**Hand-over after the visit to the turbine repair contractor**

They repair large casings where they stand and can't ship them. They need a portable line boring machine that bolts to the casing, bores worn seats and faces the shoulders and flanges beside them. With their sister companies we expect 20 machines a year.

**The work**
- Casing end faces up to 2.4 m apart, with M12 or M16 bolts on circles from 600 to 1,219 mm.
- A 1,750 mm bore near mid-length can carry a support. It varies by 30 mm in diameter either way.
- Seats of 900, 1,200 and 1,500 mm, each opened by up to 20 mm. Diameter must set to 0.05 mm.
- Shoulder faces from 1,620 to 1,820 mm diameter, and flange faces from 700 to 2,200 mm, in chambers 2.8 m across.
- 450 mm of axial feed at one setting.

**Cutting**
- 3.5 kN on the boring tool; 5,000 N m at the bar in short spells; 10 rpm.
- Axial feed up to 0.9 mm a turn, both ways, adjustable while cutting. Radial feed by itself, up to 0.15 mm a turn.
- A jammed tool must not wreck the feed.

**Fits to**
- Their power units: 76 l/min, 140 bar. Motors have the SAE A two-bolt flange (82.55 mm pilot, bolts 106.4 mm apart) and a 1 in keyed shaft.
- Tie-down lugs with 25 mm pins, 610 mm from the bore axis.

**Site:** outdoors, grit and rain, 0 to 40 °C, crane available. Whole set no more than 2,800 kg.

**Cost:** €120,000 works cost.

**Our side:** a general machine-building shop with turning, milling (1,300 mm travel), grinding, gear cutting, sheet metal, welding, heat treatment and paint. Regular suppliers cover forgings, castings, plating, long-bed work, mouldings, hydraulics and electrics.

---

## What the casing asks of the bar

The worst torque is at the widest flange: 3.5 kN × 1.1 m = 3,850 N m. The brief asks for 5,000, so I size the drive for a 6,000 N m peak.

The bar has to reach through a 2.4 m casing and still carry its drive outside. That makes it 3,600 mm long, or 3,658 with its end caps. Bending decides the diameter (3.5 kN at mid-span, F·L³/48EI):

| Bar | Longest span | Bends |
|---|---|---|
| 150 mm solid, before any groove | 1,543 mm | 0.052 mm |
| 203 mm tube, end supports only | 2,873 mm | 0.129 mm |
| **203 mm tube, third support in the casing** | 1,543 mm | **0.020 mm** |

The tube is 203.12 outside and 100 inside, with one 48 mm groove for the lead screw and keys. It weighs 640 kg (22,650 mm² × 3.6 m of steel). A solid bar adds 220 kg, most of the mass margin.

## Bearings that fit anywhere on a grooved bar

Plain bushes running on the bar are cheaper, but the open groove would carry grit through them and no lip seal can run over it. Instead a sleeve turns with the bar, on two preloaded tapered roller bearings (254 × 323.85) between seals. A slit 1:12 taper grips the bar at any station, and six screws release it. All three supports share these parts.

The end supports are slotted plate spiders. A spherical ring lets the bearing line up with the bar, and four screws shift it before it is clamped. The middle support has four jaws on M24 jackscrews, each turned through a small worm by a spanner. They cover bores from 1,700 to 1,804 mm.

Each end support hangs from a swivel ring on its outer face, with its legs at 45°, and stays on the crane until the casing bolts are tight. A shackle through the plate would stand 32 mm past the face that meets the casing, and would have to come off first. The ring pulls about 5 mm from the support's centre of gravity, so a loose support hangs almost plumb. The support at the feed end carries the most, about 1,450 kg: 240 of its own and 1,210 of the loaded bar. The M20 ring is rated for 2,000. Both slings must hang plumb from a lifting beam, which isn't in the set: if they leaned toward a single hook, the rings' bails would press on the plates' rims from about 14°, and the slings would run into the casing.

## Turning the bar slowly

The motor turns at 76,000 / 160 = 475 rpm. A ratio of 32 to 1 gives the bar 14.8 rpm, which leaves room for leakage above the 10 asked.

| Drive | Verdict |
|---|---|
| One spur pair | On a 322 mm wheel the pinion would be 10 mm across, less than the motor shaft |
| Several spur stages | More shafts and bearings round the bar |
| **Single-start worm, 32-tooth wheel** | One stage; about a third of the power becomes heat |

The worm is module 10 and 84 mm in pitch diameter. Its thrust at peak is 6,000 / 0.161 = 37 kN, hence steep-angle tapered bearings. A key in the groove drives the bar. Two torque arms reach the lugs at 610 mm, held to the housing by two 12 mm hardened dowels: 6,000 / (2 × 0.16) = 18.8 kN each, 166 MPa in shear. Their bending, and their pressure on the cast aluminium (18,750 / (12 × 22) = 71 MPa on average, several times that at the mouth), have to be worked out with the grip of the eight M10 screws; thicker dowels in steel bushes may be needed.

## Feeding from a bar that turns

| Feed | Verdict |
|---|---|
| Star wheel struck once a turn | 0.9 mm comes as one 64° kick of the screw; not adjustable while turning |
| Electric motor on the bar | Slip rings or batteries in grit and rain |
| **Cams and roller clutches** | 15 small steps a turn, set from a part that stands still |

A stop rod holds a 95-tooth gear still while a 19-tooth camshaft rolls round it, five turns to one of the bar. The rod must itself lean on a fixed rest, which isn't in the model yet. Three-lobed cams rock two arms by 4.8°, one for each direction: 15 × 4.8° = 72° of a 5.08 mm lead, or 1.02 mm a turn. A handwheel on the still hub moves two cones that limit the arms' return.

A brass fuse with an 11 mm neck guards the feed. At a shear strength of 200 to 230 MPa, 348 mm³ (πd³/12) gives 70 to 80 N m, under the clutches' 90.

The radial feeds of the facing head and the slide arm are tripped once a turn, through a roller clutch and a crank. One 3 mm brass pin joins the two, 12.5 mm from the axis, and shears at 18 to 20 N m (7.07 mm² × 12.5 mm × 200 to 230 MPa). A load of 3.5 kN on the screw takes 7 to 10. The 10 mm square under the crank yields at about 40, and the clutches hold 66. Two 4 mm steel pins would hold to about 110 and let a jam wreck the feed.

## Reaching three seats and two kinds of face

Two carriers ride the bar, each with a bronze piece that is both lead nut and key. The near one carries two opposed stacks. Legs of 300 and 150 mm put the boring tool at 1,510 mm with both fitted, at 1,210 with the long one and at 910 with the short one. A dial screw moves it 6.35 mm either way in radius. The facing head stands opposite.

A stack that reaches 1.1 m would be heavy, and a single long slide would be unbalanced. So the far carrier holds a slide arm and a counterweight arm, each a 150 mm square tube on a 1,300 mm rail, the length our mill can take.

## Materials and processes at 20 a year

The cost target rules out patterns for the spiders and a long-bed machine of our own. The drive housing is the one piece cast to a pattern, because its fins and hollow are slow to mill. Its two halves are identical, so one pattern makes both.

| Pieces | Material | Process | What it asks of the shape |
|---|---|---|---|
| Bar | alloy steel tube, hard-chromed | bought finished | one piece, groove open at both ends |
| Spiders, extensions, torque arms | S355 plate | cut, mill, drill, paint | stock thickness, round corners |
| Drive housing | A356 aluminium | sand cast, mill, bore | 1° draft, stock on faces |
| Feed housing and boxes, spacers | 6061 aluminium | turn or mill, anodise | rounded pockets |
| Bearing sleeves, tapers, worms, wheel carrier | 42CrMo4 | turn, mill, grind | bearings pass over smaller diameters to their seats |
| Crossed gears, jack gears, direction bushings | 16MnCr5 | turn, cut, case-harden | room for the cutter |
| Worm wheel, lead nuts | phosphor bronze | turn, mill, tap | runs against steel |
| Carrier halves | C45 | mill, dowel, bore as a pair | stock in the bore |
| Facing tool block | ductile iron | mill, drill, tap | a web between two tool slots, too highly stressed for grey iron |
| Legs, arms, facing slide | S355 | weld, then machine | stock on the seats |

Bearings, seals, clutches, motor, the two long lead screws, tools and lifting gear are bought.

## Building it round the bar

1. Build the three bearing cartridges, the drive, the feed unit, the carriers and the heads on the bench.
2. Slide on the inside support and clamp the collar beside it. Slide on the carriers and outside supports, then the drive with its key.
3. Run the lead screw through both nuts, fit the caps and take out its end play.
4. Dowel the feed unit to the cap and fit the stop rod.
5. Add legs, heads and arms, then fill the drive with oil.

## Check against the brief

| Target | Verdict |
|---|---|
| Casing 2.4 m | Met: 2,656 mm between spider faces |
| Bolt circles 600 to 1,219 mm | Met: staggered slots, 19 mm wide for M12 or M16, cover every circle |
| Support bore 1,720 to 1,780 mm | Met: 1,700 to 1,804 |
| Seats 900, 1,200, 1,500 mm, plus 20 | Met: 897–923, 1,197–1,223, 1,497–1,523 |
| Diameter set to 0.05 mm | Met on the dial: 0.025 a division |
| Shoulder faces 1,620 to 1,820 mm | Met: 1,575 to 1,828 at the tool's tip |
| Flange faces 700 to 2,200 mm | Met: 588 to 2,452 at the tool's tip |
| Chamber 2.8 m | Met: the arms swing 2.48 m |
| Axial feed length 450 mm | Met: 540 |
| 3.5 kN at the boring tool | Bar bends 0.020 mm; chatter with the full stack to be tested |
| 5,000 N m | Sized for 6,000, except the torque arms' dowels, which have to be worked out before release; to be tested |
| 10 rpm | 14.8 before motor leakage; to be tested |
| Axial feed 0.9 mm | 1.02 either way before the clutches' lost motion, which may take no more than 0.5° of each 4.8° step; to be tested once the stop rod has its rest |
| Radial feed 0.15 mm | Missed: the trip rods need a stop fixed to the casing, which the model doesn't have. The facing head and the slide arm must each get their own before release, as the rod tips circle at radii of 814 and 212 mm; the reach of both stops and their hold on the casing have to be worked out. With them, 18° of a 4 mm lead gives 0.2, which is to be tested |
| Jam protection | Axial feed: fuse calculated, to be tested. Radial feeds: shear pins calculated, to be tested together with the facing head's crossed gears |
| Motor and lugs | Met: SAE A seat; 26 mm holes at 610 |
| Grit, rain, 0 to 40 °C | Supports and drive are sealed, but the lead screw lies open, and so do the trip boxes round their rods, where boots are still to be drawn; to be tested, with the drive's heat at 40 °C |
| 2,800 kg | Met: about 2,500 |
| €120,000 | Not costed, which must be done before release; served by plate spiders, one housing pattern, shared cartridges and a bought bar |

**Weak spots**
- Full torque is for short spells. At 10 rpm it puts about 3 kW into the oil. Boring at 1,510 mm puts in about 1.3 kW for as long as it cuts. How hot the oil gets on a 40 °C day has to be calculated before release, as the hub's bearing cups stay tight only up to 100 °C.
- At 140 bar the motor gives about 357 N m (140 bar × 160 cm³ / 2π), and the drive needs 275 at its peak. The power unit's relief valve must be set to about 108 bar (2π × 275 / 160 cm³). The contractor has yet to agree to this setting; failing that, the motor needs a relief valve of its own.
- The facing head stands out to a radius of 949 mm against the boring tool's 755, so it comes off before the boring tool travels into a seat. The boring head is then only partly balanced.
- Both carriers share one screw and always move together.
- Seat sizes between the three steps need other legs or tools, and other support bores need other extensions.
- At 1.1 m the slide arm can spring about 0.25 mm under 3.5 kN (tube alone, 970 mm cantilever), so finishing cuts there are light.

design.py (build123d, millimetres) builds the pieces and their assembly, and ends with product, the parts list, where each made piece names the folder of its shop programs. Part 1 of 4:

FILE: design.py
"""Portable line boring machine: 8 in bar, worm drive, axial feed, three supports, boring head, facing head and slide arm."""
from math import acos, asin, atan2, copysign, cos, degrees, hypot, pi, radians, sin, tan

from build123d import *


CUT = Mode.SUBTRACT
PITCH = {5: 0.8, 6: 1, 8: 1.25, 10: 1.5, 12: 1.75, 16: 2, 20: 2.5, 24: 3, 30: 3.5}
CLEAR = {5: 5.5, 6: 6.6, 8: 9, 10: 11, 12: 13.5, 16: 17.5, 20: 22}
SINK = {5: 10, 6: 11, 8: 15, 10: 18, 12: 20, 16: 26, 20: 33}
RUN, BACKLASH = 0.05, 0.08  # running clearance, taken off the shaft; play of teeth, in modules
TIGHT, RING_GRIP, BEARING_GRIP = 0.03, 0.04, 0.02  # interference of a pin, of a clutch or large bearing, and of a small bearing
SLIP = 0.03  # oversize of the reamer for holes that slip over two dowels
SHIM, CLUTCH_W, THRUST_T = 0.5, 30, 4  # a laminated shim, a roller clutch with its two bearings, a needle thrust bearing with its two washers


def polar(r, angle):
    return r * cos(radians(angle)), r * sin(radians(angle))


def ring(count, r, first=0):
    return [polar(r, first + 360 * i / count) for i in range(count)]


def both(*sizes):
    return [side * size for size in sizes for side in (-1, 1)]


def grid(us, vs):
    return [(u, v) for u in us for v in vs]


# Stations along the bar, from its feed end
HEIGHT, GROOVE_AT = 949, 30
DRIVE_X, SUPPORT_X, CARRIER_X, COLLAR_X, INSIDE_X = 293, (702, 3455), (1360, 2952), 1886, 2016
CARRIER_TRAVEL = 270

# Bar
BORE, BAR_D, BAR_BORE, BAR_L, CAP_T = 203.2, 203.12, 100, 3600, 29
GROOVE_W, GROOVE_FLOOR, KEY_TOP, KEY_L = 48, 61, 112, 215
SCREW_R, SCREW_D, LEAD, HEX, HEX_L = 83, 31.75, 5.08, 14, 12  # lead screw 1.25-5 Acme
JOURNAL_D, THRUST_AT, THRUST_NUT_AT, THRUST_M = 22, 10.5, 18, 32  # its bearings in the caps
CAP_DOWELS, CAP_BOLTS, FEED_BOLTS = [polar(80, a) for a in both(112.5)], ring(4, 80, 45), ring(2, 85, 90)
COLLAR_R, COLLAR_T, COLLAR_BOLT = 133, 45, 116
BUSH_D, BUSH_BORE, BUSH_FLANGE = 26, 20, 3

# Bearing cartridge, the same in all three supports
CARTRIDGE, BEARING_AT, BEARING_W, CUP_W = 89, 19, 22.2, 15.9
CONE_D, CUP_D, SEAL_BORE, SEAL_D, SEAL_W = 254, 323.85, 298.45, 336.55, 17.5
TAPER_D, TAPER, WASHER_T, LOCK_NUT_AT, LOCK_NUT_T = 221, 12, 3, 94, 30
LOCK_SCREWS, RELEASE_SCREWS, RELEASE_SINK = ring(8, 121, 22.5), ring(6, 117.5, 15), 6

# Outside supports
PLATE_T, SEAT, SPIDER_BORE, SPIDER_TIP, SPIDER_HUB = 50, 1.5, 340, 635, 300
SLOT_W, SLOTS = 19, {-51: (243, 389, 405, 527, 546, 619), 0: (243, 357, 389, 511, 527, 619), 51: (243, 341, 370, 492, 508, 619)}
RACE_D, RACE_T, RACE_BORE, SPHERE_R = 445, 59.5, 352, 183
RACE_BOLTS, CLAMP_BOLTS = ring(8, 204, 22.5), ring(4, 200)
BLOCK_R, BLOCK_H, BLOCK_BOLTS, LIFT_R, LIFT_AT = 243.5, 30, grid([0], both(25.5)), 264, 45

# Inside support
RIGID_D = 418
RIGID_BOLTS = ring(4, 189, 12.5) + ring(4, 189, -12.5)
INSIDE_TIP, PAD_FROM, LEG_W, LEG_OFF, BACKING_T = 610, 410, 162, -13, 30
JACK_R, JACK_Z, JACK_H, CROWN, SHOULDER = 620, 44, 100, 170, 154
LEG_ROWS = (LEG_OFF - 65, LEG_OFF + 65)
LEG_BOLTS, LEG_SPARES = grid((495, 578), LEG_ROWS), grid((453, 537), LEG_ROWS)
JACK_BOLTS, JACK_SPARES, COVER_BOLTS = grid((52, 135), LEG_ROWS), grid((15, 94), LEG_ROWS), ring(4, 32, 45)
JACK_WORM, JACK_TEETH, JACK_WORM_X, JACK_HEX = (2, 4, 26), 22, 34, 17  # module, starts, pitch diameter
JAW_D, JAW_L, JAW_AT, JAW_KEY, JAW_SLOT, JAW_TRAVEL, JACK_FLOOR = 50, 160, 92, 140, 17, (-22, 30), 60

# Rotational drive
DRIVE_R, DRIVE_FOOT, DRIVE_FACE, FIN_TOP, FIN_STEP, FIN_PITCH, RIM_T, DRAFT = 238, -309, 126.5, 108, 6, 25, 19, 1
DRIVE_WORM, DRIVE_TEETH, WHEEL_W, WORM_HALF, WORM_SHOULDER = (10, 1, 84), 32, 66, 244, 178  # module, starts, pitch diameter
HUB_D, HUB_CUP, HUB_SEAL, HUB_BEARING_AT, SPIGOT_D, MOTOR_FACE = 247.65, 304.8, 282.6, 70, 130, 254
RIM_R, RIM_ANGLES, RIM_SIDE = 222, (18, 42, 66), -50
RIM_BOLTS = [polar(RIM_R, a) for a in RIM_ANGLES] + [(RIM_R, RIM_SIDE)] + grid((40, 110, 180), [-297])
FACE_BOLTS, WHEEL_BOLTS, RING_BOLTS, CARRIER_BOLTS = ring(8, 160, 22.5), ring(12, 140), ring(8, 116, 22.5), ring(8, 80, 22.5)
WHEEL_DOWELS, WHEEL_FLANGE, RIM_DOWEL, TORQUE_DOWELS = ring(6, 140, 15), -WHEEL_W / 2 - 20, (RIM_R, -12), ring(2, 160, 90)
HUB_LAND, WORM_LAND, HUB_RIB, HUB_SEAL_AT, OIL_LEVEL = HUB_D - 0.1, 49.9, 276, 105, (175, -160)
CUP_SHRINK, CUP_GIVE = 0.25, 0.18  # the hub's thin cups go into the heated aluminium and stay tight up to 100 C; they are drawn as it squeezes them
WORM_CUP, WORM_BEARING_W, WORM_RIB = 110, 29.25, 98  # steep-angle bearings 31310, for the thrust of the worm
PILOT_D, MOTOR_BOLTS, MOTOR_SHAFT = 82.55, grid(both(53.2), [0]), 25.4  # SAE A two-bolt flange, 1 in keyed shaft
TORQUE_R, TORQUE_T, TORQUE_AT = 610, 15, (-45, 180)
SHROUD_T, SHROUD_Z, SHROUD_TOP, SHROUD_BOLT = 2, 110, -88, (-294, 92)

FEED_D, FEED_SPLIT, FEED_L, FEED_FLOOR, FEED_MID, FEED_ROOF = 241, 173, 295, 73, 146, 270
FEED_BEARING, CLIP_D, CLIP_T = (273, 289), 78, 2.5  # the two faces of the bearing 6009, and its circlip DIN 472
FEED_MODULE, SUN_TEETH, PINION_TEETH, GEAR_AT = 1.25, 95, 19, 252
CAM_X, CAM_THROW, CAM_NOSE, ROLLER_D = -FEED_MODULE * (SUN_TEETH + PINION_TEETH) / 2, 26, 12, 22
ROLLER = (CAM_X - SCREW_R, CAM_THROW + CAM_NOSE + ROLLER_D / 2)
ARM_OUT, ARM_T, SPRING_X, SPRING_SEAT, SPRING_PLUG, CAM_PIN = 69.9, 14, 37, 23, 95, 7
SHIFT, DOG_R, DETENT_AT, DETENT_Z, SLIDE_R, SHIFT_PIN = 6, 18, 70, 140, 29, 143
CONE_GAP, CONE_TRAVEL, CONE_PITCH, HUB_KEY, HUB_LOCK, WHEEL_AT, KNOB_AT = 1.1, 12.5, 1.5, 308, 328, 384, 420.5
CONE_AT = [FEED_MID + edge + CONE_GAP for edge in (ARM_T - ARM_OUT, ARM_OUT)]  # each as far from its arm, so that the feed is the same both ways
COVER_DOWELS = ring(2, 85, 120)  # they line up the bearings of the three shafts in body and cover
COVER_SCREWS, EYE_Z, ROD_AT, ROD_Z, NUT_ROOM, FUSE_Z = ring(4, 108, 45), 154, -90, 320, 8, (1, 42)

# Carriers and stacks
CARRIER_L, CARRIER_W, CARRIER_H, CHEEK, CHEEK_TOP, CHEEK_FLAT = 298, 350, 127, 64, 130, 38
HALF_BOLTS, STACK_BOLTS, ARM_BOLTS = grid(both(107), both(148)), grid(both(122), both(114)), grid([98], both(56, 114))
NUT_T, NUT_TOP, NUT_BOLTS, SHOE_AT, SHOE_T, SHOE_TOP = 56, 128, grid([118], both(13)), 30, 22, 135
HALF_DOWELS, CARRIER_KEY, NUT_FOOT, NUT_ROOF = [(136, 155), (-136, -155)], 110, GROOVE_FLOOR + 0.3, SCREW_R + 17
WIPER_T, WIPER_BOLTS, SIDE_SCREWS = 10, [polar(117, a) for a in (8, 70, 110, 172)], grid(both(85), [113])
STACK_W, FLANGE_T, LEGS, SPACER_T, ADAPTER_T = 265, 20, (300, 150), 75, 25
ADAPTER_BOLTS, HOLDER_BOLTS = grid(both(122), both(58)), grid((-112, -50), both(31))

# Boring and facing heads, for 25 mm square tool shanks
SHANK, DOVETAIL, HOLDER_T, DIAL_X, DIAL_PITCH, DIAL_TICKS, MICRO, MICRO_NUT, BORING_TOOL = 25, 60, 28, -160, 0.75, 60, 6.35, -13, -202
FORK_T, FORK_BOLTS, BORING_SCREWS = 8, grid([-135], both(12)), grid([BORING_TOOL], (-18, 4))
MICRO_X, MICRO_DEPTH, MICRO_WAY, MICRO_SEAT, MICRO_SCREWS = -167, -10, 50, -31.5, grid([-172], (-6, -26, -16, 4, 14))  # the first screw is the lock
BASE_T, SLIDE_X, SLIDE_W, SLIDE_H, RIB_Y, RIB_T, FACING_STROKE, BLOCK_AT = 50, (-64, -25), 180, 233, 48, 20, 127, 195
FACING_MODULE, FACING_TEETH, FACING_X, TR_D, TR_LEAD, SHAFT_D = 1.5, 17, 12, 20, 4, 15  # screws Tr20x4
BLOCK_FACE, FACING_TOOL = 35, (-10, 50, 77.5)
FACING_Y = -round(FACING_MODULE * FACING_TEETH / cos(pi / 4), 2)
FOOT_BOLTS, UPRIGHT_BOLTS, FACING_SCREWS = grid([-125], both(74)), grid([-45], both(60)), grid((2, 22.5), [FACING_TOOL[2]]) + grid([22.5], (15, 46))
WAY, WAY_DEPTH, GIB_T, GIB_SEAT, WAY_SCREWS = 110, 14, 6, 62, grid([-18], (15, 45, 75))
BOX_FLOORS, BOX_POCKET, LID_T, TAIL_X, TRIP, ENGAGE_R, CRANK_R = (10, 30), CLUTCH_W + 2, 6, -28, 18, 12.5, 65
BOX_BOLTS = (grid([0], both(42)), grid([-46], (-8, 18)))

RAIL_L, RAIL_END, RAIL_W, RAIL_T, WAY_W, WAY_TOP, WAY_T, ARM_SCREW_Z = 1300, 110, 168, 19, 124, 103, 12, 119
TUBE, TUBE_L, TUBE_Y, TUBE_HOLES = 150, 1320, -532, both(367, 456, 545)
TAG, TAG_T, TAG_PINS = 30, 2, grid(both(10), both(10))
END_T, TAIL_D, END_BOLTS, WEIGHT_Y, WEIGHT_BOLTS = 20, 12, grid(both(32), [ARM_SCREW_Z]), -1124, grid(both(45), both(45))
SADDLE_Y, SADDLE_L, SADDLE_TOP, SADDLE_TRAVEL, RISER_T, POST, POST_H = -681, 108, 85, (-457, 475), 38, 96, 97
KEEPER_BOLTS, RISER_BOLTS, GIB_SCREWS = grid(both(72.5), both(44)), grid(both(33), both(33)), grid((0, *both(14, 28)), [109])  # the first gib screw is the lock
POST_BOLTS, POST_DOWELS, POST_SCREWS = grid(both(28), [-13]), grid(both(35), [-45]), grid((-72, -50), [27.5])


# ---- Features

def on(face, level, points):
    """Places that look out of a face; the points are its two other coordinates."""
    way, k = [0, 0, 0], "XYZ".index(face[1])
    way[k] = int(face[0] + "1")
    return [Plane((*p[:k], level, *p[k:]), x_dir=(0, 1, 0) if k == 0 else (1, 0, 0), z_dir=tuple(way)).location for p in points]


def radial(angle, r, z=0):
    return Rot(0, 0, angle) * Pos(r, 0, z) * Rot(0, 90, 0)


def each(*lists):
    """Every chain of places, one from each list."""
    return [a * b for a in lists[0] for b in each(*lists[1:])] if len(lists) > 1 else lists[0]


def lift(places, z):
    return each(places, [Pos(0, 0, z)])


def block(x, y, z, r=0, mode=Mode.ADD, at=Plane.XY, taper=0):
    """A block or pocket between limits; one number is a width about the middle."""
    x, y, z = [sorted(v) if isinstance(v, (tuple, list)) else (-v / 2, v / 2) for v in (x, y, z)]
    with BuildSketch(Plane(at).offset(z[0]) if isinstance(at, Location) else at.offset(z[0])) as section:
        with Locations((sum(x) / 2, sum(y) / 2)):
            RectangleRounded(x[1] - x[0], y[1] - y[0], r) if r else Rectangle(x[1] - x[0], y[1] - y[0])
    extrude(section.sketch, z[1] - z[0], taper=taper, mode=mode)


def prism(corners, z, mode=Mode.ADD, at=Plane.XY):
    with BuildSketch(at.offset(z[0])) as section:
        Polygon(*corners, align=None)
    extrude(section.sketch, z[1] - z[0], dir=at.z_dir, mode=mode)


def disc(d, z, centre=(0, 0), mode=Mode.ADD, at=Plane.XY, sides=0, taper=0):
    """A round, or a polygon with so many sides and d across its flats."""
    with BuildSketch(at.offset(z[0])) as section:
        with Locations(centre):
            RegularPolygon(d / 2, sides, major_radius=False, rotation=45 * (sides == 4)) if sides else Circle(d / 2)
    extrude(section.sketch, z[1] - z[0], taper=taper, mode=mode)


def turned(start, outside, bore=0):
    """A revolved body. Each step is (diameter, up to z), or (from diameter, to diameter, up to z) for a cone."""
    def side(steps):
        points, z = [], start
        for *d, end in steps:
            points, z = points + [(d[0] / 2, z), (d[-1] / 2, end)], end
        return list(dict.fromkeys(points))
    with BuildSketch(Plane.XZ) as section:
        Polygon(*side(outside), *side(bore if isinstance(bore, list) else [(bore, outside[-1][-1])])[::-1], align=None)
    revolve(section.sketch, Axis.Z)


def hole(places, d, depth, kind="blind", pitch=0):
    """Holes: blind, through, flat (counterbores), reamed (through), seat (reamed and blind), bored; with a pitch they are tapped."""
    with Locations(*lift(places, -depth / 2)):
        Cylinder(d / 2, depth, mode=CUT)
    if pitch and kind == "blind":
        with Locations(*lift(places, -depth - 1.5 * pitch)):
            Cylinder((d - pitch) / 2, 3 * pitch, mode=CUT)


def tapped(places, m, depth, kind="blind", spot=None, pitch=0):
    """Tapped holes, under a spot face or counterbore (diameter, depth) if one is given."""
    if spot:
        hole(places, *spot, "flat")
    hole(lift(places, -spot[1]) if spot else places, m, depth, kind, pitch or PITCH[m])


def bolt_holes(places, m, depth, sunk=0):
    if sunk:
        hole(places, SINK[m], sunk, "flat")
    hole(lift(places, -sunk), CLEAR[m], depth - sunk, "through")


def keyway(width, to, z, at=Plane.XY):
    block((0, to), width, z, mode=CUT, at=at)


def socket(across, sides, z, centre=(0, 0)):
    disc(across, z, centre, CUT, sides=sides)


def flats(across, sides, z):
    with BuildSketch(Plane.XY.offset(z[0])) as waste:
        Circle(across)
        RegularPolygon((across - RUN) / 2, sides, major_radius=False, rotation=45 * (sides == 4), mode=CUT)
    extrude(waste.sketch, z[1] - z[0], mode=CUT)


def ticks(count, r, length, z):
    with BuildSketch(Plane.XY.offset(z)) as marks:
        with PolarLocations(r, count):
            SlotOverall(length, 1)
    extrude(marks.sketch, -0.3, mode=CUT)


def dovetail(x, depth, width, z, mode=Mode.ADD, y=0):
    """A 60 degree dovetail along z that widens from the face at x."""
    wide = width / 2 + abs(depth) / tan(radians(DOVETAIL))
    prism([(x, y - width / 2), (x + depth, y - wide), (x + depth, y + wide), (x, y + width / 2)], z, mode)


def gib_section(x, depth, y):
    """The outline of a gib on that flank of a dovetail which starts at y."""
    flank = [(x + copysign(deep, depth), y + copysign(deep / tan(radians(DOVETAIL)), y)) for deep in (0.3, abs(depth) - 0.1)]
    return flank + [(u, v + copysign(GIB_T, y)) for u, v in flank[::-1]]


def lead_angle(worm):
    return degrees(asin(worm[0] * worm[1] / worm[2]))


def pitch_d(module, count, helix=0):
    return module * count / cos(radians(helix))


def worm_lead(worm):
    return pi * worm[2] * tan(radians(lead_angle(worm)))


def hob_flank(module, half, tip, depths):
    """Points on a hob's flank of 20 degrees, from its rounded tip on: half its width, the depth and the steepness."""
    flank = radians(20)
    flat = half - (1.25 * module - tip) * tan(flank) - tip / cos(flank)
    rounded = [(flat + tip * sin(a), 1.25 * module - tip + tip * cos(a), tan(a)) for a in map(radians, (0, 35, 55, 65))]
    return rounded + [(half - depth * tan(flank), depth, 1 / tan(flank)) for depth in depths]


def teeth(module, count, z, helix=0):
    """Cuts involute teeth as a hob traces them; halfway along them a tooth stands on +x."""
    r, slant, height = pitch_d(module, count, helix) / 2, cos(radians(helix)), z[1] - z[0] + 2
    hob = hob_flank(module, (pi / 2 + BACKLASH) * module / 2, 0.2 * module, [module * i / 3 for i in range(2, -4, -1)])
    trace = [polar(hypot(r - depth, depth * k * slant), degrees(atan2(depth * k * slant, r - depth) - (depth * k * slant - width / slant) / r)) for width, depth, k in hob]
    mirrored, twist = [(x, -y) for x, y in trace], degrees(height * tan(radians(helix)) / r)
    with BuildLine() as outline:
        Spline(*trace)
        Spline(*mirrored)
        Line(trace[0], mirrored[0])
        Polyline(trace[-1], (r + 3 * module, 0), mirrored[-1])
    section = Face(outline.wire())
    gap = Solid.extrude_linear_with_rotation(section, (0, 0, 0), (0, 0, height), twist) if helix else Solid.extrude(section, (0, 0, height))
    with Locations(*[Pos(0, 0, z[0] - 1) * Rot(0, 0, (360 * i + 180) / count - twist / 2) for i in range(count)]):
        add(gap, mode=CUT)


def throat(worm, count, width):
    """The gap between two teeth of a worm wheel, on +x, as its single-start worm traces it in nine planes."""
    module, _, d = worm
    r, rise, sections = pitch_d(module, count, lead_angle(worm)) / 2, worm_lead(worm) / 2 / pi, []
    for h in [(width / 2 + 1) * i / 4 for i in range(-4, 5)]:
        last, flanks = hypot(d / 2 - module, h) - d / 2, {-1: [], 1: []}
        for half, reach, k in hob_flank(module, pi * rise / 2, 0.32 * module, [module + (last - module) * i / 6 for i in range(1, 7)]):
            far, lean = d / 2 + reach, asin(h / (d / 2 + reach))
            depth = far * cos(lean) - d / 2
            for side, points in flanks.items():
                touch = depth * k * cos(lean) / (side + k * rise * tan(lean) / far)
                points.append((*polar(hypot(r - depth, touch), degrees(atan2(touch, r - depth) - (touch - side * half - rise * lean) / r)), h))
        left, right = flanks.values()
        sections.append(Wire([Edge.make_spline(left[::-1]), Edge.make_line(left[0], right[0]), Edge.make_spline(right), *Wire.make_polygon([right[-1], (r + 3 * module, 0, h), left[-1]], False).edges()]))
    return Solid.make_loft(sections)


def throated_teeth(worm, count, width):
    with Locations(*[Rot(0, 0, (360 * i + 180) / count) for i in range(count)]):
        add(throat(worm, count, width), mode=CUT)


def worm_thread(worm, length):
    """Cuts a right-hand worm; at z = 0 a groove stands on +x."""
    module, starts, d = worm
    lead, slope = worm_lead(worm), tan(radians(20))
    corners = [(d / 2 + h, lead / starts / 4 + 0.03 * module + h * slope) for h in (-1.25 * module, 1.1 * module)]
    section = Face(Wire.make_polygon([(r, 0, -w) for r, w in corners] + [(r, 0, w) for r, w in corners[::-1]]))
    groove, turns = Solid.sweep(section, Edge.make_helix(lead, lead, d / 2), is_frenet=True), int(length / 2 / lead + 0.5) + 1
    for place in each([Rot(0, 0, 360 * i / starts) for i in range(starts)], [Pos(0, 0, lead * i) for i in range(-turns, turns)]):
        add(groove.moved(place), mode=CUT)


DRIVE_HELIX, JACK_HELIX = lead_angle(DRIVE_WORM), lead_angle(JACK_WORM)
WORM_Y = -round((DRIVE_WORM[2] + pitch_d(DRIVE_WORM[0], DRIVE_TEETH, DRIVE_HELIX)) / 2, 1)
JACK_WORM_Y = -round((JACK_WORM[2] + pitch_d(JACK_WORM[0], JACK_TEETH, JACK_HELIX)) / 2, 1)
QUARTERS, FLIP, MIDDLE = [Rot(0, 0, 90 * i) for i in range(4)], Rot(180, 0, 0), [(0, 0)]
SIDES = [Pos(), FLIP]

# ---- Bar

def make_end_cap():
    # Two dowels stand out of both faces, and line up bar, cap and feed unit; the middle takes a hoist ring
    screw = on("+Z", CAP_T, [(SCREW_R, 0)])
    with BuildPart() as p:
        turned(0, [(BAR_D, CAP_T - 1), (BAR_D, BAR_D - 2, CAP_T)])
        bolt_holes(on("+Z", CAP_T, CAP_BOLTS), 10, CAP_T, 11)
        tapped(on("+Z", CAP_T, FEED_BOLTS), 12, CAP_T, "through")
        tapped(on("+Z", CAP_T, MIDDLE), 24, CAP_T, "through")
        hole(on("+Z", CAP_T, CAP_DOWELS), 10 - TIGHT, CAP_T, "reamed")
        tapped(screw, THRUST_M, 13, pitch=1.5)
        hole(screw, THRUST_M - 1.5, CAP_T - 10, "flat")
        hole(lift(screw, 10 - CAP_T), BUSH_D, 10, "reamed")
    return p.part


def make_thrust_nut():
    # Screwed into the cap against the thrust bearing until the lead screw has no end play, thread M32x1.5
    with BuildPart() as p:
        turned(THRUST_NUT_AT, [(THRUST_M - 2.5, THRUST_NUT_AT + 2.5), (THRUST_M, CAP_T - 0.5)], 17.5)
        hole(on("+Z", CAP_T - 0.5, ring(2, 12)), 3, 4)
    return p.part


def make_drive_key():
    # Bridges the lead screw, from the groove of the bar to the keyway of the hub
    with BuildPart() as p:
        block((GROOVE_FLOOR, KEY_TOP - 0.2), GROOVE_W - RUN, KEY_L)
        block((GROOVE_FLOOR, SCREW_R + 17), 34, KEY_L, mode=CUT)
    return p.part


COLLAR_SCREW = on("+Y", 28, [(COLLAR_BOLT, COLLAR_T / 2)])

def make_collar_half():
    with BuildPart() as p:
        turned(0, [(2 * COLLAR_R, COLLAR_T)], BAR_D)
        block(3 * COLLAR_R, (-2 * COLLAR_R, 1), (0, COLLAR_T), mode=CUT)
        block((COLLAR_BOLT - 11, 2 * COLLAR_R), (COLLAR_T / 2 - 11, COLLAR_T / 2 + 11), (-COLLAR_R, -28), 10, CUT, Plane.XZ)
        bolt_holes(COLLAR_SCREW, 12, 27)
        tapped(on("-Y", 1, [(-COLLAR_BOLT, COLLAR_T / 2)]), 12, 24)
        tapped(on("+Z", COLLAR_T, [(0, COLLAR_BOLT)]), 10, 16)
    return p.part


# ---- Supports

def cartridge_bore():
    rib = BEARING_AT + BEARING_W
    return [(SEAL_D, SEAL_W), (CUP_D - RING_GRIP, rib), (CUP_D - 16, CARTRIDGE - rib), (CUP_D - RING_GRIP, CARTRIDGE - SEAL_W), (SEAL_D, CARTRIDGE)]


def make_bearing_sleeve():
    # Carries the two bearing cones, which are packed with grease between the seals, thread M250x3
    with BuildPart() as p:
        end = CARTRIDGE - BEARING_AT
        turned(0, [(SEAL_BORE - 3, SEAL_BORE, 4), (SEAL_BORE, BEARING_AT), (CONE_D + RING_GRIP, end - 1), (245, end + 4), (250, CARTRIDGE)], [(TAPER_D + CARTRIDGE / TAPER, TAPER_D, CARTRIDGE)])
        tapped(on("+Z", CARTRIDGE, RELEASE_SCREWS), 6, 14)
    return p.part


def make_preload_nut():
    with BuildPart() as p:
        turned(0, [(SEAL_BORE, BEARING_AT - 5), (SEAL_BORE, SEAL_BORE - 3, BEARING_AT - 1)], 250)
        hole(on("+Z", BEARING_AT - 1, ring(4, 140, 45)), 8, 8, "flat")
    return p.part


def make_taper_adapter():
    # Slit 1:12 taper, as the set screws of the lock nut have drawn it tight on the bar, thread M220x4
    with BuildPart() as p:
        end = LOCK_NUT_AT + LOCK_NUT_T + 1
        turned(2, [(TAPER_D + (CARTRIDGE - 2) / TAPER, TAPER_D, CARTRIDGE), (214, CARTRIDGE + 7), (220, end)], BAR_D)
        block((0, BORE), 8, (0, end), mode=CUT)
    return p.part


def make_lock_washer():
    with BuildPart() as p:
        disc(270, (0, WASHER_T))
        disc(TAPER_D + 1, (0, WASHER_T), mode=CUT)
        bolt_holes(on("+Z", WASHER_T, RELEASE_SCREWS), 6, WASHER_T)
    return p.part


def make_lock_nut():
    # With its set screws slack, six screws of class 12.9 draw it toward the sleeve and so push the taper free
    with BuildPart() as p:
        turned(0, [(266, LOCK_NUT_T - 3), (266, 260, LOCK_NUT_T)], 220)
        for place in QUARTERS:
            block((124, 150), 20, (0, LOCK_NUT_T), 4.5, CUT, place)
        tapped(on("+Z", LOCK_NUT_T, LOCK_SCREWS), 10, LOCK_NUT_T, "through")
        bolt_holes(on("+Z", LOCK_NUT_T, RELEASE_SCREWS), 6, LOCK_NUT_T, RELEASE_SINK)
    return p.part


def make_spherical_ring():
    # Lets the bearing line up with the bar; the shims between the raceways are peeled until their screws nip it
    with BuildPart() as p:
        turned(0, [(2 * SPHERE_R + 1, CARTRIDGE)], cartridge_bore())
        with Locations((0, 0, CARTRIDGE / 2)):
            Sphere(SPHERE_R, mode=Mode.INTERSECT)
    return p.part


def raceway():
    disc(RACE_D, (0, RACE_T))
    with Locations((0, 0, -SHIM / 2)):
        Sphere(SPHERE_R, mode=CUT)
    disc(RACE_BORE, (0, RACE_T), mode=CUT)
    hole(on("+Z", RACE_T, CLAMP_BOLTS), 22, RACE_T, "through")


def make_inner_raceway():
    with BuildPart() as p:
        raceway()
        tapped(on("-Z", 0, RACE_BOLTS), 12, 32)
    return p.part


def make_outer_raceway():
    with BuildPart() as p:
        raceway()
        bolt_holes(on("+Z", RACE_T, RACE_BOLTS), 12, RACE_T, 13)
    return p.part


def spider_plate(outline):
    extrude(outline.moved(Pos(0, 0, SEAT - PLATE_T)), PLATE_T, dir=(0, 0, 1))
    disc(SPIDER_BORE, (-PLATE_T, PLATE_T), mode=CUT)


def make_outside_spider():
    # The holes of the clamp screws go through, so that they hold the plate on the mill
    with BuildSketch() as outline:
        Circle(SPIDER_HUB)
        with Locations(*QUARTERS):
            Polygon((0, -123), (SPIDER_TIP, -72), (SPIDER_TIP, 72), (0, 123), align=None)
        fillet(outline.vertices().filter_by(lambda v: hypot(v.X, v.Y) > SPIDER_TIP), 25)
        fillet(outline.vertices().filter_by(lambda v: hypot(v.X, v.Y) < SPIDER_HUB + 1), 75)
    with BuildPart() as p:
        spider_plate(outline.sketch)
        disc(RACE_D + 15, (0, SEAT), mode=CUT)
        with BuildSketch(Plane.XY.offset(SEAT)):
            for y, ends in SLOTS.items():
                for near, far in zip(ends[::2], ends[1::2]):
                    with Locations(*each(QUARTERS, [Pos((near + far) / 2, y)])):
                        SlotOverall(far - near, SLOT_W)
        extrude(amount=-PLATE_T, mode=CUT)
        tapped(on("+Z", SEAT, [polar(LIFT_R, LIFT_AT)]), 20, 36)
        tapped(on("+Z", 0, CLAMP_BOLTS), 16, PLATE_T - SEAT, "through")
        tapped(each(QUARTERS, [Pos(BLOCK_R, 0)], on("+Z", SEAT, BLOCK_BOLTS)), 10, 24)
    return p.part


def make_adjusting_block():
    with BuildPart() as p:
        block(25, 76, (0, BLOCK_H))
        bolt_holes(on("+Z", BLOCK_H, BLOCK_BOLTS), 10, BLOCK_H, 10)
        tapped(on("+X", 12.5, [(0, BLOCK_H / 2)]), 20, 25, "through")
    return p.part


RIGID_EYE, RIGID_NIPPLE = [[radial(a, RIGID_D / 2, CARTRIDGE / 2)] for a in (45, -45)]


def make_rigid_housing():
    with BuildPart() as p:
        turned(0, [(RIGID_D, CARTRIDGE - 2), (RIGID_D, RIGID_D - 4, CARTRIDGE)], cartridge_bore())
        bolt_holes(on("+Z", CARTRIDGE, RIGID_BOLTS), 20, CARTRIDGE, 21)
        tapped(RIGID_EYE, 16, 29, spot=(38, 2))
        tapped(RIGID_NIPPLE, 10, 9, spot=(18, 1), pitch=1)
        hole(lift(RIGID_NIPPLE, -13), 5, 43, "through")
    return p.part


def make_inside_spider():
    flare = tan(radians(15.5)) * INSIDE_TIP
    with BuildSketch() as outline:
        with Locations(*each(QUARTERS, [Pos(0, LEG_OFF)])):
            Polygon((0, -LEG_W / 2 - flare), (INSIDE_TIP, -LEG_W / 2), (INSIDE_TIP, LEG_W / 2), (0, LEG_W / 2 + flare), align=None)
        fillet(outline.vertices().filter_by(lambda v: hypot(v.X, v.Y) < PAD_FROM), 127)
    with BuildPart() as p:
        spider_plate(outline.sketch)
        disc(476, (0, SEAT), mode=CUT)
        for place in QUARTERS:
            block((PAD_FROM, INSIDE_TIP), 2 * LEG_W, (0, SEAT), mode=CUT, at=place)
        bolt_holes(each(QUARTERS, on("+Z", 0, LEG_BOLTS)), 16, PLATE_T - SEAT)
        tapped(on("+Z", 0, RIGID_BOLTS), 20, PLATE_T - SEAT, "through")
    return p.part


def make_backing_plate():
    # Takes the screws of an extension behind the spider
    with BuildPart() as p:
        block((PAD_FROM + 10, INSIDE_TIP), (LEG_OFF - LEG_W / 2, LEG_OFF + LEG_W / 2), (-BACKING_T, 0), 4)
        tapped(on("+Z", 0, LEG_BOLTS), 16, BACKING_T, "through")
    return p.part


def crowned(start, shift, z):
    """The outline of a leg of the inside support, with its round end."""
    low, high = LEG_OFF - LEG_W / 2, LEG_OFF + LEG_W / 2
    with BuildSketch(Plane.XY.offset(z[0])) as outline:
        with BuildLine():
            Polyline((shift + SHOULDER, high), (start, high), (start, low), (shift + SHOULDER, low))
            ThreePointArc((shift + SHOULDER, low), (shift + CROWN, LEG_OFF), (shift + SHOULDER, high))
        make_face()
    extrude(outline.sketch, z[1] - z[0], dir=(0, 0, 1))


def make_extension():
    with BuildPart() as p:
        crowned(PAD_FROM + 1, JACK_R, (0, PLATE_T))
        bolt_holes(on("+Z", PLATE_T, LEG_BOLTS + LEG_SPARES), 16, PLATE_T)
        tapped(each([Pos(JACK_R, 0)], on("+Z", PLATE_T, JACK_BOLTS)), 16, PLATE_T, "through")
    return p.part


JACK_NIPPLE = on("+Z", JACK_H - JACK_Z, [(14, 0)])


def make_centring_block():
    # The room of worm and gear is filled with grease through the nipple
    front, worm = JACK_H - JACK_Z, [(JACK_WORM_X, JACK_WORM_Y)]
    with BuildPart() as p:
        crowned(0, 0, (-JACK_Z, front))
        disc(76, (0, 6), mode=CUT, at=Plane.YZ)
        disc(53, (6, JACK_WORM_X + 12), mode=CUT, at=Plane.YZ)
        hole(on("+X", JACK_FLOOR, MIDDLE), 20, JACK_FLOOR - JACK_WORM_X - 12, "reamed")
        tapped(on("-X", 6, COVER_BOLTS), 5, 10)
        hole(on("+X", CROWN, MIDDLE), JAW_D, CROWN - JACK_FLOOR, "bored")
        tapped(on("+Z", front, worm), 33, 24, pitch=1.5)
        hole(on("+Z", front, worm), 31.5, front + 20, "flat")
        hole(on("+Z", -20, worm), 14, JACK_Z - 20, "reamed")
        bolt_holes(on("+Z", front, JACK_BOLTS + JACK_SPARES), 16, JACK_H)
        tapped(on("-Z", -JACK_Z, [(JAW_KEY, 0)]), 16, 21, "through")
        tapped(JACK_NIPPLE, 10, 9, pitch=1)
        hole(lift(JACK_NIPPLE, -9), 9, front - 34, "through")
    return p.part


def make_jaw():
    key, d = JAW_KEY - JAW_AT, JAW_D - 0.08
    with BuildPart() as p:
        turned(0, [(d, JAW_L - 2), (d, d - 4, JAW_L)])
        tapped(on("-Z", 0, MIDDLE), 24, 86)
        block(16.2, (key - JAW_TRAVEL[1] - 8, key - JAW_TRAVEL[0] + 8), (JAW_SLOT, JAW_D), 8.09, CUT, Plane.YZ)
    return p.part


def make_jackscrew():
    # Pushes the jaw out on an M24 thread, with its collar on a needle thrust bearing
    web = JACK_WORM_X + 12
    with BuildPart() as p:
        turned(-0.1, [(12 - RUN, web - 24), (20 - RUN, JACK_FLOOR + THRUST_T), (44, JAW_AT + JAW_TRAVEL[0]), (20, 78), (24, 150)])
        flats(JACK_HEX, 6, (web - 24, web))
        tapped(on("-Z", -0.1, MIDDLE), 6, 13)
    return p.part


def make_jack_gear():
    with BuildPart() as p:
        turned(-11.9, [(pitch_d(JACK_WORM[0], JACK_TEETH, JACK_HELIX) + 2 * JACK_WORM[0], 11.9)], JACK_HEX)
        socket(JACK_HEX, 6, (-11.9, 11.9))
        teeth(JACK_WORM[0], JACK_TEETH, (-11.9, 11.9), JACK_HELIX)
    return p.part


def make_jack_worm():
    # Turned by a 13 mm socket on its hexagon
    tip = JACK_WORM[2] + 2 * JACK_WORM[0]
    with BuildPart() as p:
        turned(-36, [(14 - RUN, -20), (20, -13), (20, tip, -8), (tip, 8), (tip, 20, 13), (20, 35.7), (16 - RUN, 82)])
        worm_thread(JACK_WORM, 26)
        flats(13, 6, (66, 82))
    return p.part


def make_worm_gland():
    with BuildPart() as p:
        turned(-20, [(33, -3), (30, 0), (44, 6)], 16)
        hole(on("+Z", 6, ring(4, 16, 45)), 5, 4, "flat")
    return p.part


def make_gear_cover():
    # Bears the tail of the jackscrew
    with BuildPart() as p:
        turned(12 - JACK_WORM_X, [(30, -6), (76 - 0.1, 0)], 12)
        bolt_holes(on("+Z", 0, COVER_BOLTS), 5, 6)
    return p.part


# ---- Rotational drive

# Each half has a drain below, a port on top (filler or breather) and one at the oil level (plug or sight glass)
OIL_DRAIN, OIL_TOP, OIL_SIDE = on("-Y", -285, [(0, 48)]), on("+Y", 197, [(0, 52)]), on("+Z", FIN_TOP, [OIL_LEVEL])
TOP_SPOT, SIDE_SPOT = 3, FIN_TOP - 80


def drive_casting(stock=0):
    """The outside of one half of the finned housing as cast, with so much stock on the faces that are machined."""
    def drafted(x, y, top, at=Plane.XY, r=0):
        block(x, y, (0, top), r, at=at, taper=DRAFT)
    wide = DRIVE_R + stock
    with BuildPart() as p:
        for r, foot, top in ((DRIVE_R, DRIVE_FOOT, RIM_T), (197, -150, 82)):
            with BuildSketch():
                with BuildLine():
                    Polyline((-r, 0), (-r, foot), (r, foot), (r, 0))
                    ThreePointArc((r, 0), (0, r), (-r, 0))
                make_face()
            extrude(amount=top, dir=(0, 0, 1), taper=DRAFT)
        drafted(2 * DRIVE_R - 8, (-285, -101), 82)
        disc(366, (70, DRIVE_FACE + stock), taper=DRAFT)
        for angle in range(0, 181, FIN_STEP):
            if angle != 90:
                drafted((175, 207 if min(angle, 180 - angle) in RIM_ANGLES else DRIVE_R - 1), 10, FIN_TOP, Rot(0, 0, angle))
        for side in (-1, 1):
            drafted((side * 206, side * (wide + (2 if stock else 4))), (DRIVE_FOOT, -99), FIN_TOP)
            for y in range(-FIN_PITCH, -99, -FIN_PITCH):
                drafted((side * 150, side * (207 if y == RIM_SIDE else DRIVE_R - 1)), (y - 5, y + 5), FIN_TOP)
        for x in range(-7 * FIN_PITCH, 8 * FIN_PITCH, FIN_PITCH):
            block((x - 4, x + 4), (-282, -90), (80, FIN_TOP), taper=DRAFT)
        if stock:
            extrude(p.faces().sort_by(Axis.Z)[0], stock)
    return p.part


def drive_hollow(stock=0):
    # The cored room for the wheel, the worm and the hub
    with BuildPart() as p:
        with BuildSketch(Plane.XY.offset(-stock)):
            Circle(184)
            with Locations((0, -80)):
                Rectangle(368, 160)
            with Locations((0, -193)):
                RectangleRounded(416, 158, 12)
        extrude(amount=68 + stock, taper=DRAFT)
        disc(HUB_RIB - 2 * stock - 1, (60, DRIVE_FACE + 30), taper=DRAFT)
    return p.part


def make_drive_housing():
    # Holds an oil bath; each half carries one dowel for the other; liquid gasket seals the split and the motor carriers
    mirrored = [(-x, y) for x, y in RIM_BOLTS]
    with BuildPart() as p:
        add(drive_casting())
        add(drive_hollow(), mode=CUT)
        block(2 * DRIVE_R, 4 * DRIVE_R, (0, DRIVE_FACE), mode=Mode.INTERSECT)
        disc(HUB_CUP - CUP_SHRINK, (0, HUB_BEARING_AT + BEARING_W + SHIM), mode=CUT)
        disc(HUB_RIB, (0, DRIVE_FACE), mode=CUT)
        disc(HUB_SEAL, (HUB_SEAL_AT, DRIVE_FACE), mode=CUT)
        disc(SPIGOT_D, both(DRIVE_R), (WORM_Y, 0), CUT, Plane.YZ)
        bolt_holes(on("+Z", RIM_T, RIM_BOLTS), 10, RIM_T, 2)
        bolt_holes(on("-Z", 0, [(0, RIM_R)]), 10, RIM_T)
        tapped(on("-Z", 0, mirrored), 10, RIM_T, "through")
        tapped(on("+Z", DRIVE_FACE, FACE_BOLTS), 10, 22)
        hole(on("+Z", DRIVE_FACE, TORQUE_DOWELS), 12 - TIGHT, 23, "seat")
        for side, d in ((1, 10 - TIGHT), (-1, 10)):
            hole(on("-Z", 0, [(side * RIM_DOWEL[0], RIM_DOWEL[1])]), d, 13, "seat")
        for face, x in (("-X", -DRIVE_R), ("+X", DRIVE_R)):
            tapped(on(face, x, [(WORM_Y + y, z) for y, z in CARRIER_BOLTS if z > 0]), 10, 19)
            tapped(on(face, x, [SHROUD_BOLT]), 6, 13)
        tapped(OIL_DRAIN, 16, 14, "through", (22, 2), 1.5)
        tapped(OIL_TOP, 16, 12, "through", (24, TOP_SPOT), 1.5)
        tapped(OIL_SIDE, 16, 12, "through", (30, SIDE_SPOT), 1.5)
    return p.part


def make_wheel_carrier():
    # The hub that slides on the bar and carries the worm wheel; the cones pass clear over the seals' lands
    end, seat, land, fit = DRIVE_FACE, HUB_BEARING_AT, HUB_BEARING_AT + BEARING_W + 2, HUB_D + RING_GRIP
    with BuildPart() as p:
        turned(-end, [(HUB_LAND - 3, HUB_LAND, 4 - end), (HUB_LAND, -land), (fit, -seat), (260, WHEEL_FLANGE), (304, -WHEEL_W / 2), (260 - 2 * RUN, seat),
                      (fit, land), (HUB_LAND, end - 4), (HUB_LAND, HUB_LAND - 3, end)], [(212, 208, 20 - end), (BORE, end - 20), (208, 212, end)])
        keyway(GROOVE_W, KEY_TOP, (-end, end))
        bolt_holes(on("-Z", WHEEL_FLANGE, WHEEL_BOLTS), 8, 20)
        hole(on("-Z", WHEEL_FLANGE, WHEEL_DOWELS), 10, 20, "reamed")
        tapped(on("+Z", end, RING_BOLTS) + on("-Z", -end, RING_BOLTS), 8, 18)
    return p.part


def make_worm_wheel():
    # Throated round the worm; six dowels take its torque to the carrier
    side = WHEEL_W / 2
    with BuildPart() as p:
        turned(-side, [(pitch_d(DRIVE_WORM[0], DRIVE_TEETH, DRIVE_HELIX) + 2 * DRIVE_WORM[0], side)], 260)
        tapped(on("-Z", -side, WHEEL_BOLTS), 8, 18)
        hole(on("-Z", -side, WHEEL_DOWELS), 10 - TIGHT, 17, "seat")
        throated_teeth(DRIVE_WORM, DRIVE_TEETH, WHEEL_W)
    return p.part


def make_drive_worm():
    # Runs in two bearings 31310, bored for a 1 in motor shaft with a 1/4 in key
    end, shoulder, land, tip = WORM_HALF, WORM_SHOULDER, WORM_SHOULDER + WORM_BEARING_W + 1, DRIVE_WORM[2] + 2 * DRIVE_WORM[0]
    with BuildPart() as p:
        turned(-end, [(47, WORM_LAND, 4 - end), (WORM_LAND, -land), (50 + BEARING_GRIP, -shoulder), (62, 12 - shoulder), (58, -85), (62, tip, -62), (tip, 62),
                      (tip, 62, 85), (58, shoulder - 12), (62, shoulder), (50 + BEARING_GRIP, land), (WORM_LAND, end - 4), (WORM_LAND, 47, end)])
        worm_thread(DRIVE_WORM, 170)
        hole(on("+Z", end, MIDDLE), MOTOR_SHAFT, 44, "bored")
        keyway(6.35, 15.6, (end - 37, end))
    return p.part


def make_motor_carrier():
    inner = WORM_SHOULDER - MOTOR_FACE
    seat = inner + WORM_BEARING_W + SHIM
    with BuildPart() as p:
        turned(inner, [(SPIGOT_D - 2 * RUN, DRIVE_R - MOTOR_FACE), (190, -1), (190, 188, 0)], [(WORM_CUP - RING_GRIP, seat), (WORM_RIB, seat + 4), (64, -24), (72, -8), (PILOT_D, 0)])
        bolt_holes(on("+Z", 0, CARRIER_BOLTS), 10, MOTOR_FACE - DRIVE_R, 7)
        tapped(on("+Z", 0, MOTOR_BOLTS), 12, 24)
    return p.part


def make_blanking_plate():
    # Shuts the second SAE A motor seat
    with BuildPart() as p:
        block(134, 96, (0, 6), 30)
        bolt_holes(on("+Z", 6, MOTOR_BOLTS), 12, 6)
    return p.part


def make_locking_ring():
    # A slit wedge, drawn as tightened; screws in its two tapped holes jack it out
    with BuildPart() as p:
        turned(-18.5, [(208.3, 212.2, 1), (256, 13)], BAR_D)
        block((-BORE, 0), 8, (-20, 13), mode=CUT)
        bolt_holes(on("+Z", 13, RING_BOLTS), 8, 12, 5)
        tapped(on("+Z", 13, ring(2, 117, 90)), 8, 12, "through")
    return p.part

def make_torque_arm():
    # Two dowels in the housing take its torque, at any step of 45 degrees
    hub, tip = 182, 38
    lean = degrees(acos((hub - tip) / TORQUE_R))
    x, y = polar(tip, lean)
    with BuildPart() as p:
        with BuildSketch():
            with BuildLine():
                ThreePointArc(polar(hub, lean), (-hub, 0), polar(hub, -lean))
                ThreePointArc((TORQUE_R + x, -y), (TORQUE_R + tip, 0), (TORQUE_R + x, y))
                Line(polar(hub, lean), (TORQUE_R + x, y))
                Line(polar(hub, -lean), (TORQUE_R + x, -y))
            make_face()
            Circle(132, mode=CUT)
            with Locations((TORQUE_R, 0)):
                Circle(13, mode=CUT)
        extrude(amount=TORQUE_T, dir=(0, 0, 1))
        bolt_holes(on("+Z", TORQUE_T, FACE_BOLTS), 10, TORQUE_T)
        hole(on("+Z", TORQUE_T, ring(8, hypot(*TORQUE_DOWELS[0]))), 12.5, TORQUE_T, "through")
        hole(on("+Z", TORQUE_T, grid((328, 399), both(22))), 4, TORQUE_T, "through")
    return p.part


def make_clevis():
    with BuildPart() as p:
        block(32, (-14, 66), 72)
        block(32, (-14, DRIVE_R - RIM_R + 0.5), 2 * RIM_T, mode=CUT)
        bolt_holes(on("+Z", 36, MIDDLE), 10, 36 - RIM_T)
        tapped(on("-Z", -36, MIDDLE), 10, 36 - RIM_T, "through")
        tapped(on("+Y", 66, MIDDLE), 16, 30)
    return p.part


SHROUDS = {"front": (-388, -60), "rear": (-345, 66)}  # the foot of each, and how far its wings reach

def shroud(foot, reach):
    t, wide = SHROUD_T, 2 * DRIVE_R
    with BuildPart() as p:
        block(wide + 2 * t, (-200, SHROUD_Z + t), (-SHROUD_TOP, -foot), 2 * t, at=Plane.XZ)
        block(wide, (-300, SHROUD_Z), (-SHROUD_TOP, -foot), t, CUT, Plane.XZ)
        block(2 * wide, 4 * wide, (-300, reach), mode=CUT)
        block(2 * wide, (-275, 0), (reach, 96), mode=CUT)
        disc(194, both(wide), (WORM_Y, 0), CUT, Plane.YZ) if reach < 0 else disc(36, (SHROUD_Z, SHROUD_Z + t), OIL_LEVEL, CUT)
        disc(400, (SHROUD_Z, SHROUD_Z + t), mode=CUT)
        disc(CLEAR[6], both(wide), SHROUD_BOLT, CUT, Plane.YZ)
    return p.part


def make_front_shroud():
    return shroud(*SHROUDS["front"])


def make_rear_shroud():
    return shroud(*SHROUDS["rear"])


# ---- Axial feed

FEED_EYES = [radial(a, FEED_D / 2, EYE_Z) for a in both(90)]
ARM_ROOF = 2 * FEED_MID - FEED_FLOOR
ARM_SIDES = [Pos(0, 0, FEED_MID) * side for side in SIDES]
BACKSTOP_SEAT = CLUTCH_W + 0.5
ARM_SPRINGS = each(ARM_SIDES, on("+Y", 0, [(SPRING_X, ARM_OUT - ARM_T / 2)]))
DETENTS = [Pos(SCREW_R, 0) * radial(a, 0, DETENT_Z) for a in (DETENT_AT, -DETENT_AT)]


def feed_cavity(z, spring, side):
    disc(38, (z[0] - NUT_ROOM * (side < 0), z[1] + NUT_ROOM * (side > 0)), (-73, 42 * side), CUT)
    disc(2 * SLIDE_R + 4, z, (SCREW_R, 0), CUT)
    block((-88, 66), 124, z, 14, CUT)
    disc(78, z, (CAM_X, 0), CUT)
    tapped(lift([spring], 120), 12, 20, spot=(14, 8))
    hole(lift([spring], SPRING_PLUG), 12 - PITCH[12], SPRING_PLUG - 60, "through")


def make_feed_body():
    with BuildPart() as p:
        turned(0, [(FEED_D - 8, FEED_D, 4), (FEED_D, FEED_SPLIT - 1), (FEED_D, FEED_D - 2, FEED_SPLIT)], [(64, 36), (0, FEED_SPLIT)])
        feed_cavity((FEED_FLOOR, FEED_SPLIT), ARM_SPRINGS[1], -1)
        hole(on("-Z", 36, MIDDLE), BUSH_D, FEED_FLOOR - 36, "reamed")
        hole(on("+Z", FEED_FLOOR, [(SCREW_R, 0)]), 37 - RING_GRIP, BACKSTOP_SEAT, "bored")
        hole(on("-Z", 0, [(SCREW_R, 0)]), 25, FEED_FLOOR - BACKSTOP_SEAT, "through")
        hole(on("-Z", 0, CAP_DOWELS), 10 + SLIP, 18, "seat")
        hole(on("+Z", FEED_FLOOR, [(CAM_X, 0)]), BUSH_D, 24, "bored")
        bolt_holes(on("+Z", FEED_SPLIT, FEED_BOLTS), 12, 90, 13)
        bolt_holes(on("-Z", 0, FEED_BOLTS), 12, FEED_SPLIT - 90)
        tapped(on("+Z", FEED_SPLIT, COVER_SCREWS), 6, 18)
        hole(on("+Z", FEED_SPLIT, COVER_DOWELS), 10 - TIGHT, 13, "seat")
        tapped(FEED_EYES, 10, 19, spot=(26, 1))
        tapped(lift(DETENTS, 72), 10, 11, spot=(14, 14))
        hole(lift(DETENTS, 47), 10 - PITCH[10], 18, "through")
    return p.part


def make_feed_cover():
    roof, seat = ARM_ROOF, 75 - BEARING_GRIP
    bore = [(122, FEED_ROOF), (66, FEED_BEARING[0]), (seat, FEED_BEARING[1]), (CLIP_D, FEED_BEARING[1] + CLIP_T + 0.15), (seat, FEED_L)]
    with BuildPart() as p:
        turned(FEED_SPLIT, [(FEED_D - 2, FEED_D, FEED_SPLIT + 1), (FEED_D, FEED_L - 12), (FEED_D, 212, FEED_L)], bore)
        feed_cavity((FEED_SPLIT, roof), ARM_SPRINGS[0], 1)
        disc(50, (roof, FEED_ROOF), (CAM_X, 0), CUT)
        hole(on("-Z", roof, [(SCREW_R, 0)]), 37 - RING_GRIP, BACKSTOP_SEAT, "bored")
        hole(on("+Z", FEED_L, [(SCREW_R, 0)]), BUSH_BORE + 0.5, FEED_L - roof - BACKSTOP_SEAT, "through")
        hole(on("-Z", FEED_ROOF, [(CAM_X, 0)]), BUSH_D, 21, "bored")
        hole(on("+Z", FEED_L, FEED_BOLTS), SINK[12], FEED_L - FEED_SPLIT, "through")
        hole(on("+Z", FEED_L, COVER_SCREWS), SINK[6], 72, "flat")
        bolt_holes(on("-Z", FEED_SPLIT, COVER_SCREWS), 6, FEED_L - FEED_SPLIT - 72)
        hole(on("-Z", FEED_SPLIT, COVER_DOWELS), 10 + SLIP, 13, "seat")
    return p.part


def make_drive_gear():
    # Held still by the stop rod, so that the camshaft rolls round it
    with BuildPart() as p:
        turned(GEAR_AT, [(FEED_MODULE * (SUN_TEETH + 2), GEAR_AT + 14), (52, FEED_BEARING[0]), (45, 340)], [(BUSH_BORE, HUB_LOCK - 10), (30, 340)])
        teeth(FEED_MODULE, SUN_TEETH, (GEAR_AT, GEAR_AT + 14))
        hole([radial(90, 22.5, HUB_KEY)], 8.1, 14, "through")
        hole([radial(a, 22.5, HUB_LOCK) for a in (0, 180)], 8.1, 9, "through")
    return p.part


ROD_SCREW = on("+Z", 340, [polar(35, ROD_AT)])


def make_torque_hub():
    with BuildPart() as p:
        turned(FEED_BEARING[1], [(52, 300), (96, 338), (96, 92, 340)], 45 + RUN)
        tapped([radial(90, 48, HUB_KEY)] + [radial(a, 48, HUB_LOCK) for a in (0, 180)], 8, 26, "through")
        hole([radial(ROD_AT, 48, ROD_Z)], 16.25, 27, "through")
        tapped(ROD_SCREW, 8, 14, "through")
    return p.part


def make_stop_rod():
    # Plain in the torque hub, where it is bent most, and held by a set screw
    with BuildPart() as p:
        turned(0, [(16, 380), (16, 14, 381)])
    return p.part


def make_camshaft():
    # Turns five times for each turn of the bar
    with BuildPart() as p:
        turned(55, [(BUSH_BORE - RUN, GEAR_AT), (FEED_MODULE * (PINION_TEETH + 2), FEED_ROOF - BUSH_FLANGE - 0.1), (BUSH_BORE - RUN, 288)])
        teeth(FEED_MODULE, PINION_TEETH, (GEAR_AT, FEED_ROOF - BUSH_FLANGE - 0.1))
        hole(on("+X", 10, grid([0], [FEED_MID + z for z in both(ARM_OUT - CAM_PIN)])), 6, 20, "reamed")
    return p.part


def make_cam():
    # Three lobes
    with BuildPart() as p:
        with BuildSketch(Plane.XY.offset(-ARM_T - 12)):
            RegularPolygon(CAM_THROW, 3, rotation=90)
            offset(amount=CAM_NOSE)
        extrude(amount=11.5)
        disc(32, (-ARM_T - 0.5, 0))
        hole(on("+Z", 0, MIDDLE), BUSH_BORE, ARM_T + 12, "reamed")
        hole(on("+X", 16, [(0, -CAM_PIN)]), 6 - TIGHT, 32, "reamed")
    return p.part


def make_ratchet_arm():
    # Rocked by its cam, it turns a direction bushing through a roller clutch with bearings HFL 3030
    x = SPRING_X - SCREW_R
    with BuildPart() as p:
        with BuildSketch() as outline:
            Circle(24)
            with Locations(Rot(0, 0, degrees(atan2(ROLLER[1], ROLLER[0]))) * Pos(hypot(*ROLLER) / 2, 0)):
                Rectangle(hypot(*ROLLER), 13)
            with Locations(ROLLER):
                Circle(ROLLER_D / 2)
            Polygon((x - 24, SPRING_SEAT + 3), (x, 12), (0, 0), (-12, 16), (x + 9, SPRING_SEAT + 3), align=None)
            fillet(outline.vertices().filter_by(lambda v: ROLLER[0] < v.X < 0), 6.5)
        extrude(amount=-ARM_T)
        disc(48, (-CLUTCH_W, 0))
        hole(on("-Z", -CLUTCH_W, MIDDLE), 37 - RING_GRIP, CLUTCH_W, "reamed")
        hole(on("-Z", -ARM_T, [ROLLER]), 10, ARM_T, "reamed")
        hole(on("+Y", SPRING_SEAT + 3, [(x, -ARM_T / 2)]), 10, 3, "flat")
    return p.part


def make_direction_bushing():
    # The dog pins of the slide enter its holes; its tail runs in a second clutch in the housing, which holds each step while the arm returns
    with BuildPart() as p:
        turned(22.1, [(48, 32), (34, ARM_OUT - CLUTCH_W - 0.1), (30, FEED_MID - FEED_FLOOR + CLUTCH_W)], BUSH_BORE)
        hole(on("-Z", 22.1, ring(6, DOG_R, 90)), 6.5, 6, "flat")
    return p.part


def make_direction_slide():
    # Forward, neutral and back, each with a notch for the detent balls
    d, mid = 2 * SLIDE_R, DETENT_Z - FEED_MID
    with BuildPart() as p:
        notches = [step for z in (mid - SHIFT, mid, mid + SHIFT) for step in ((d, z - 2), (d - 3, z + 2))]
        turned(-16.1, notches + [(d, 5), (46, 12), (d, 16.1)], 25)
        keyway(6, 15.4, (-16.1, 16.1))
        hole(on("+Z", 16.1, ring(2, DOG_R, 90)), 6 - TIGHT, 32.2, "reamed")
    return p.part
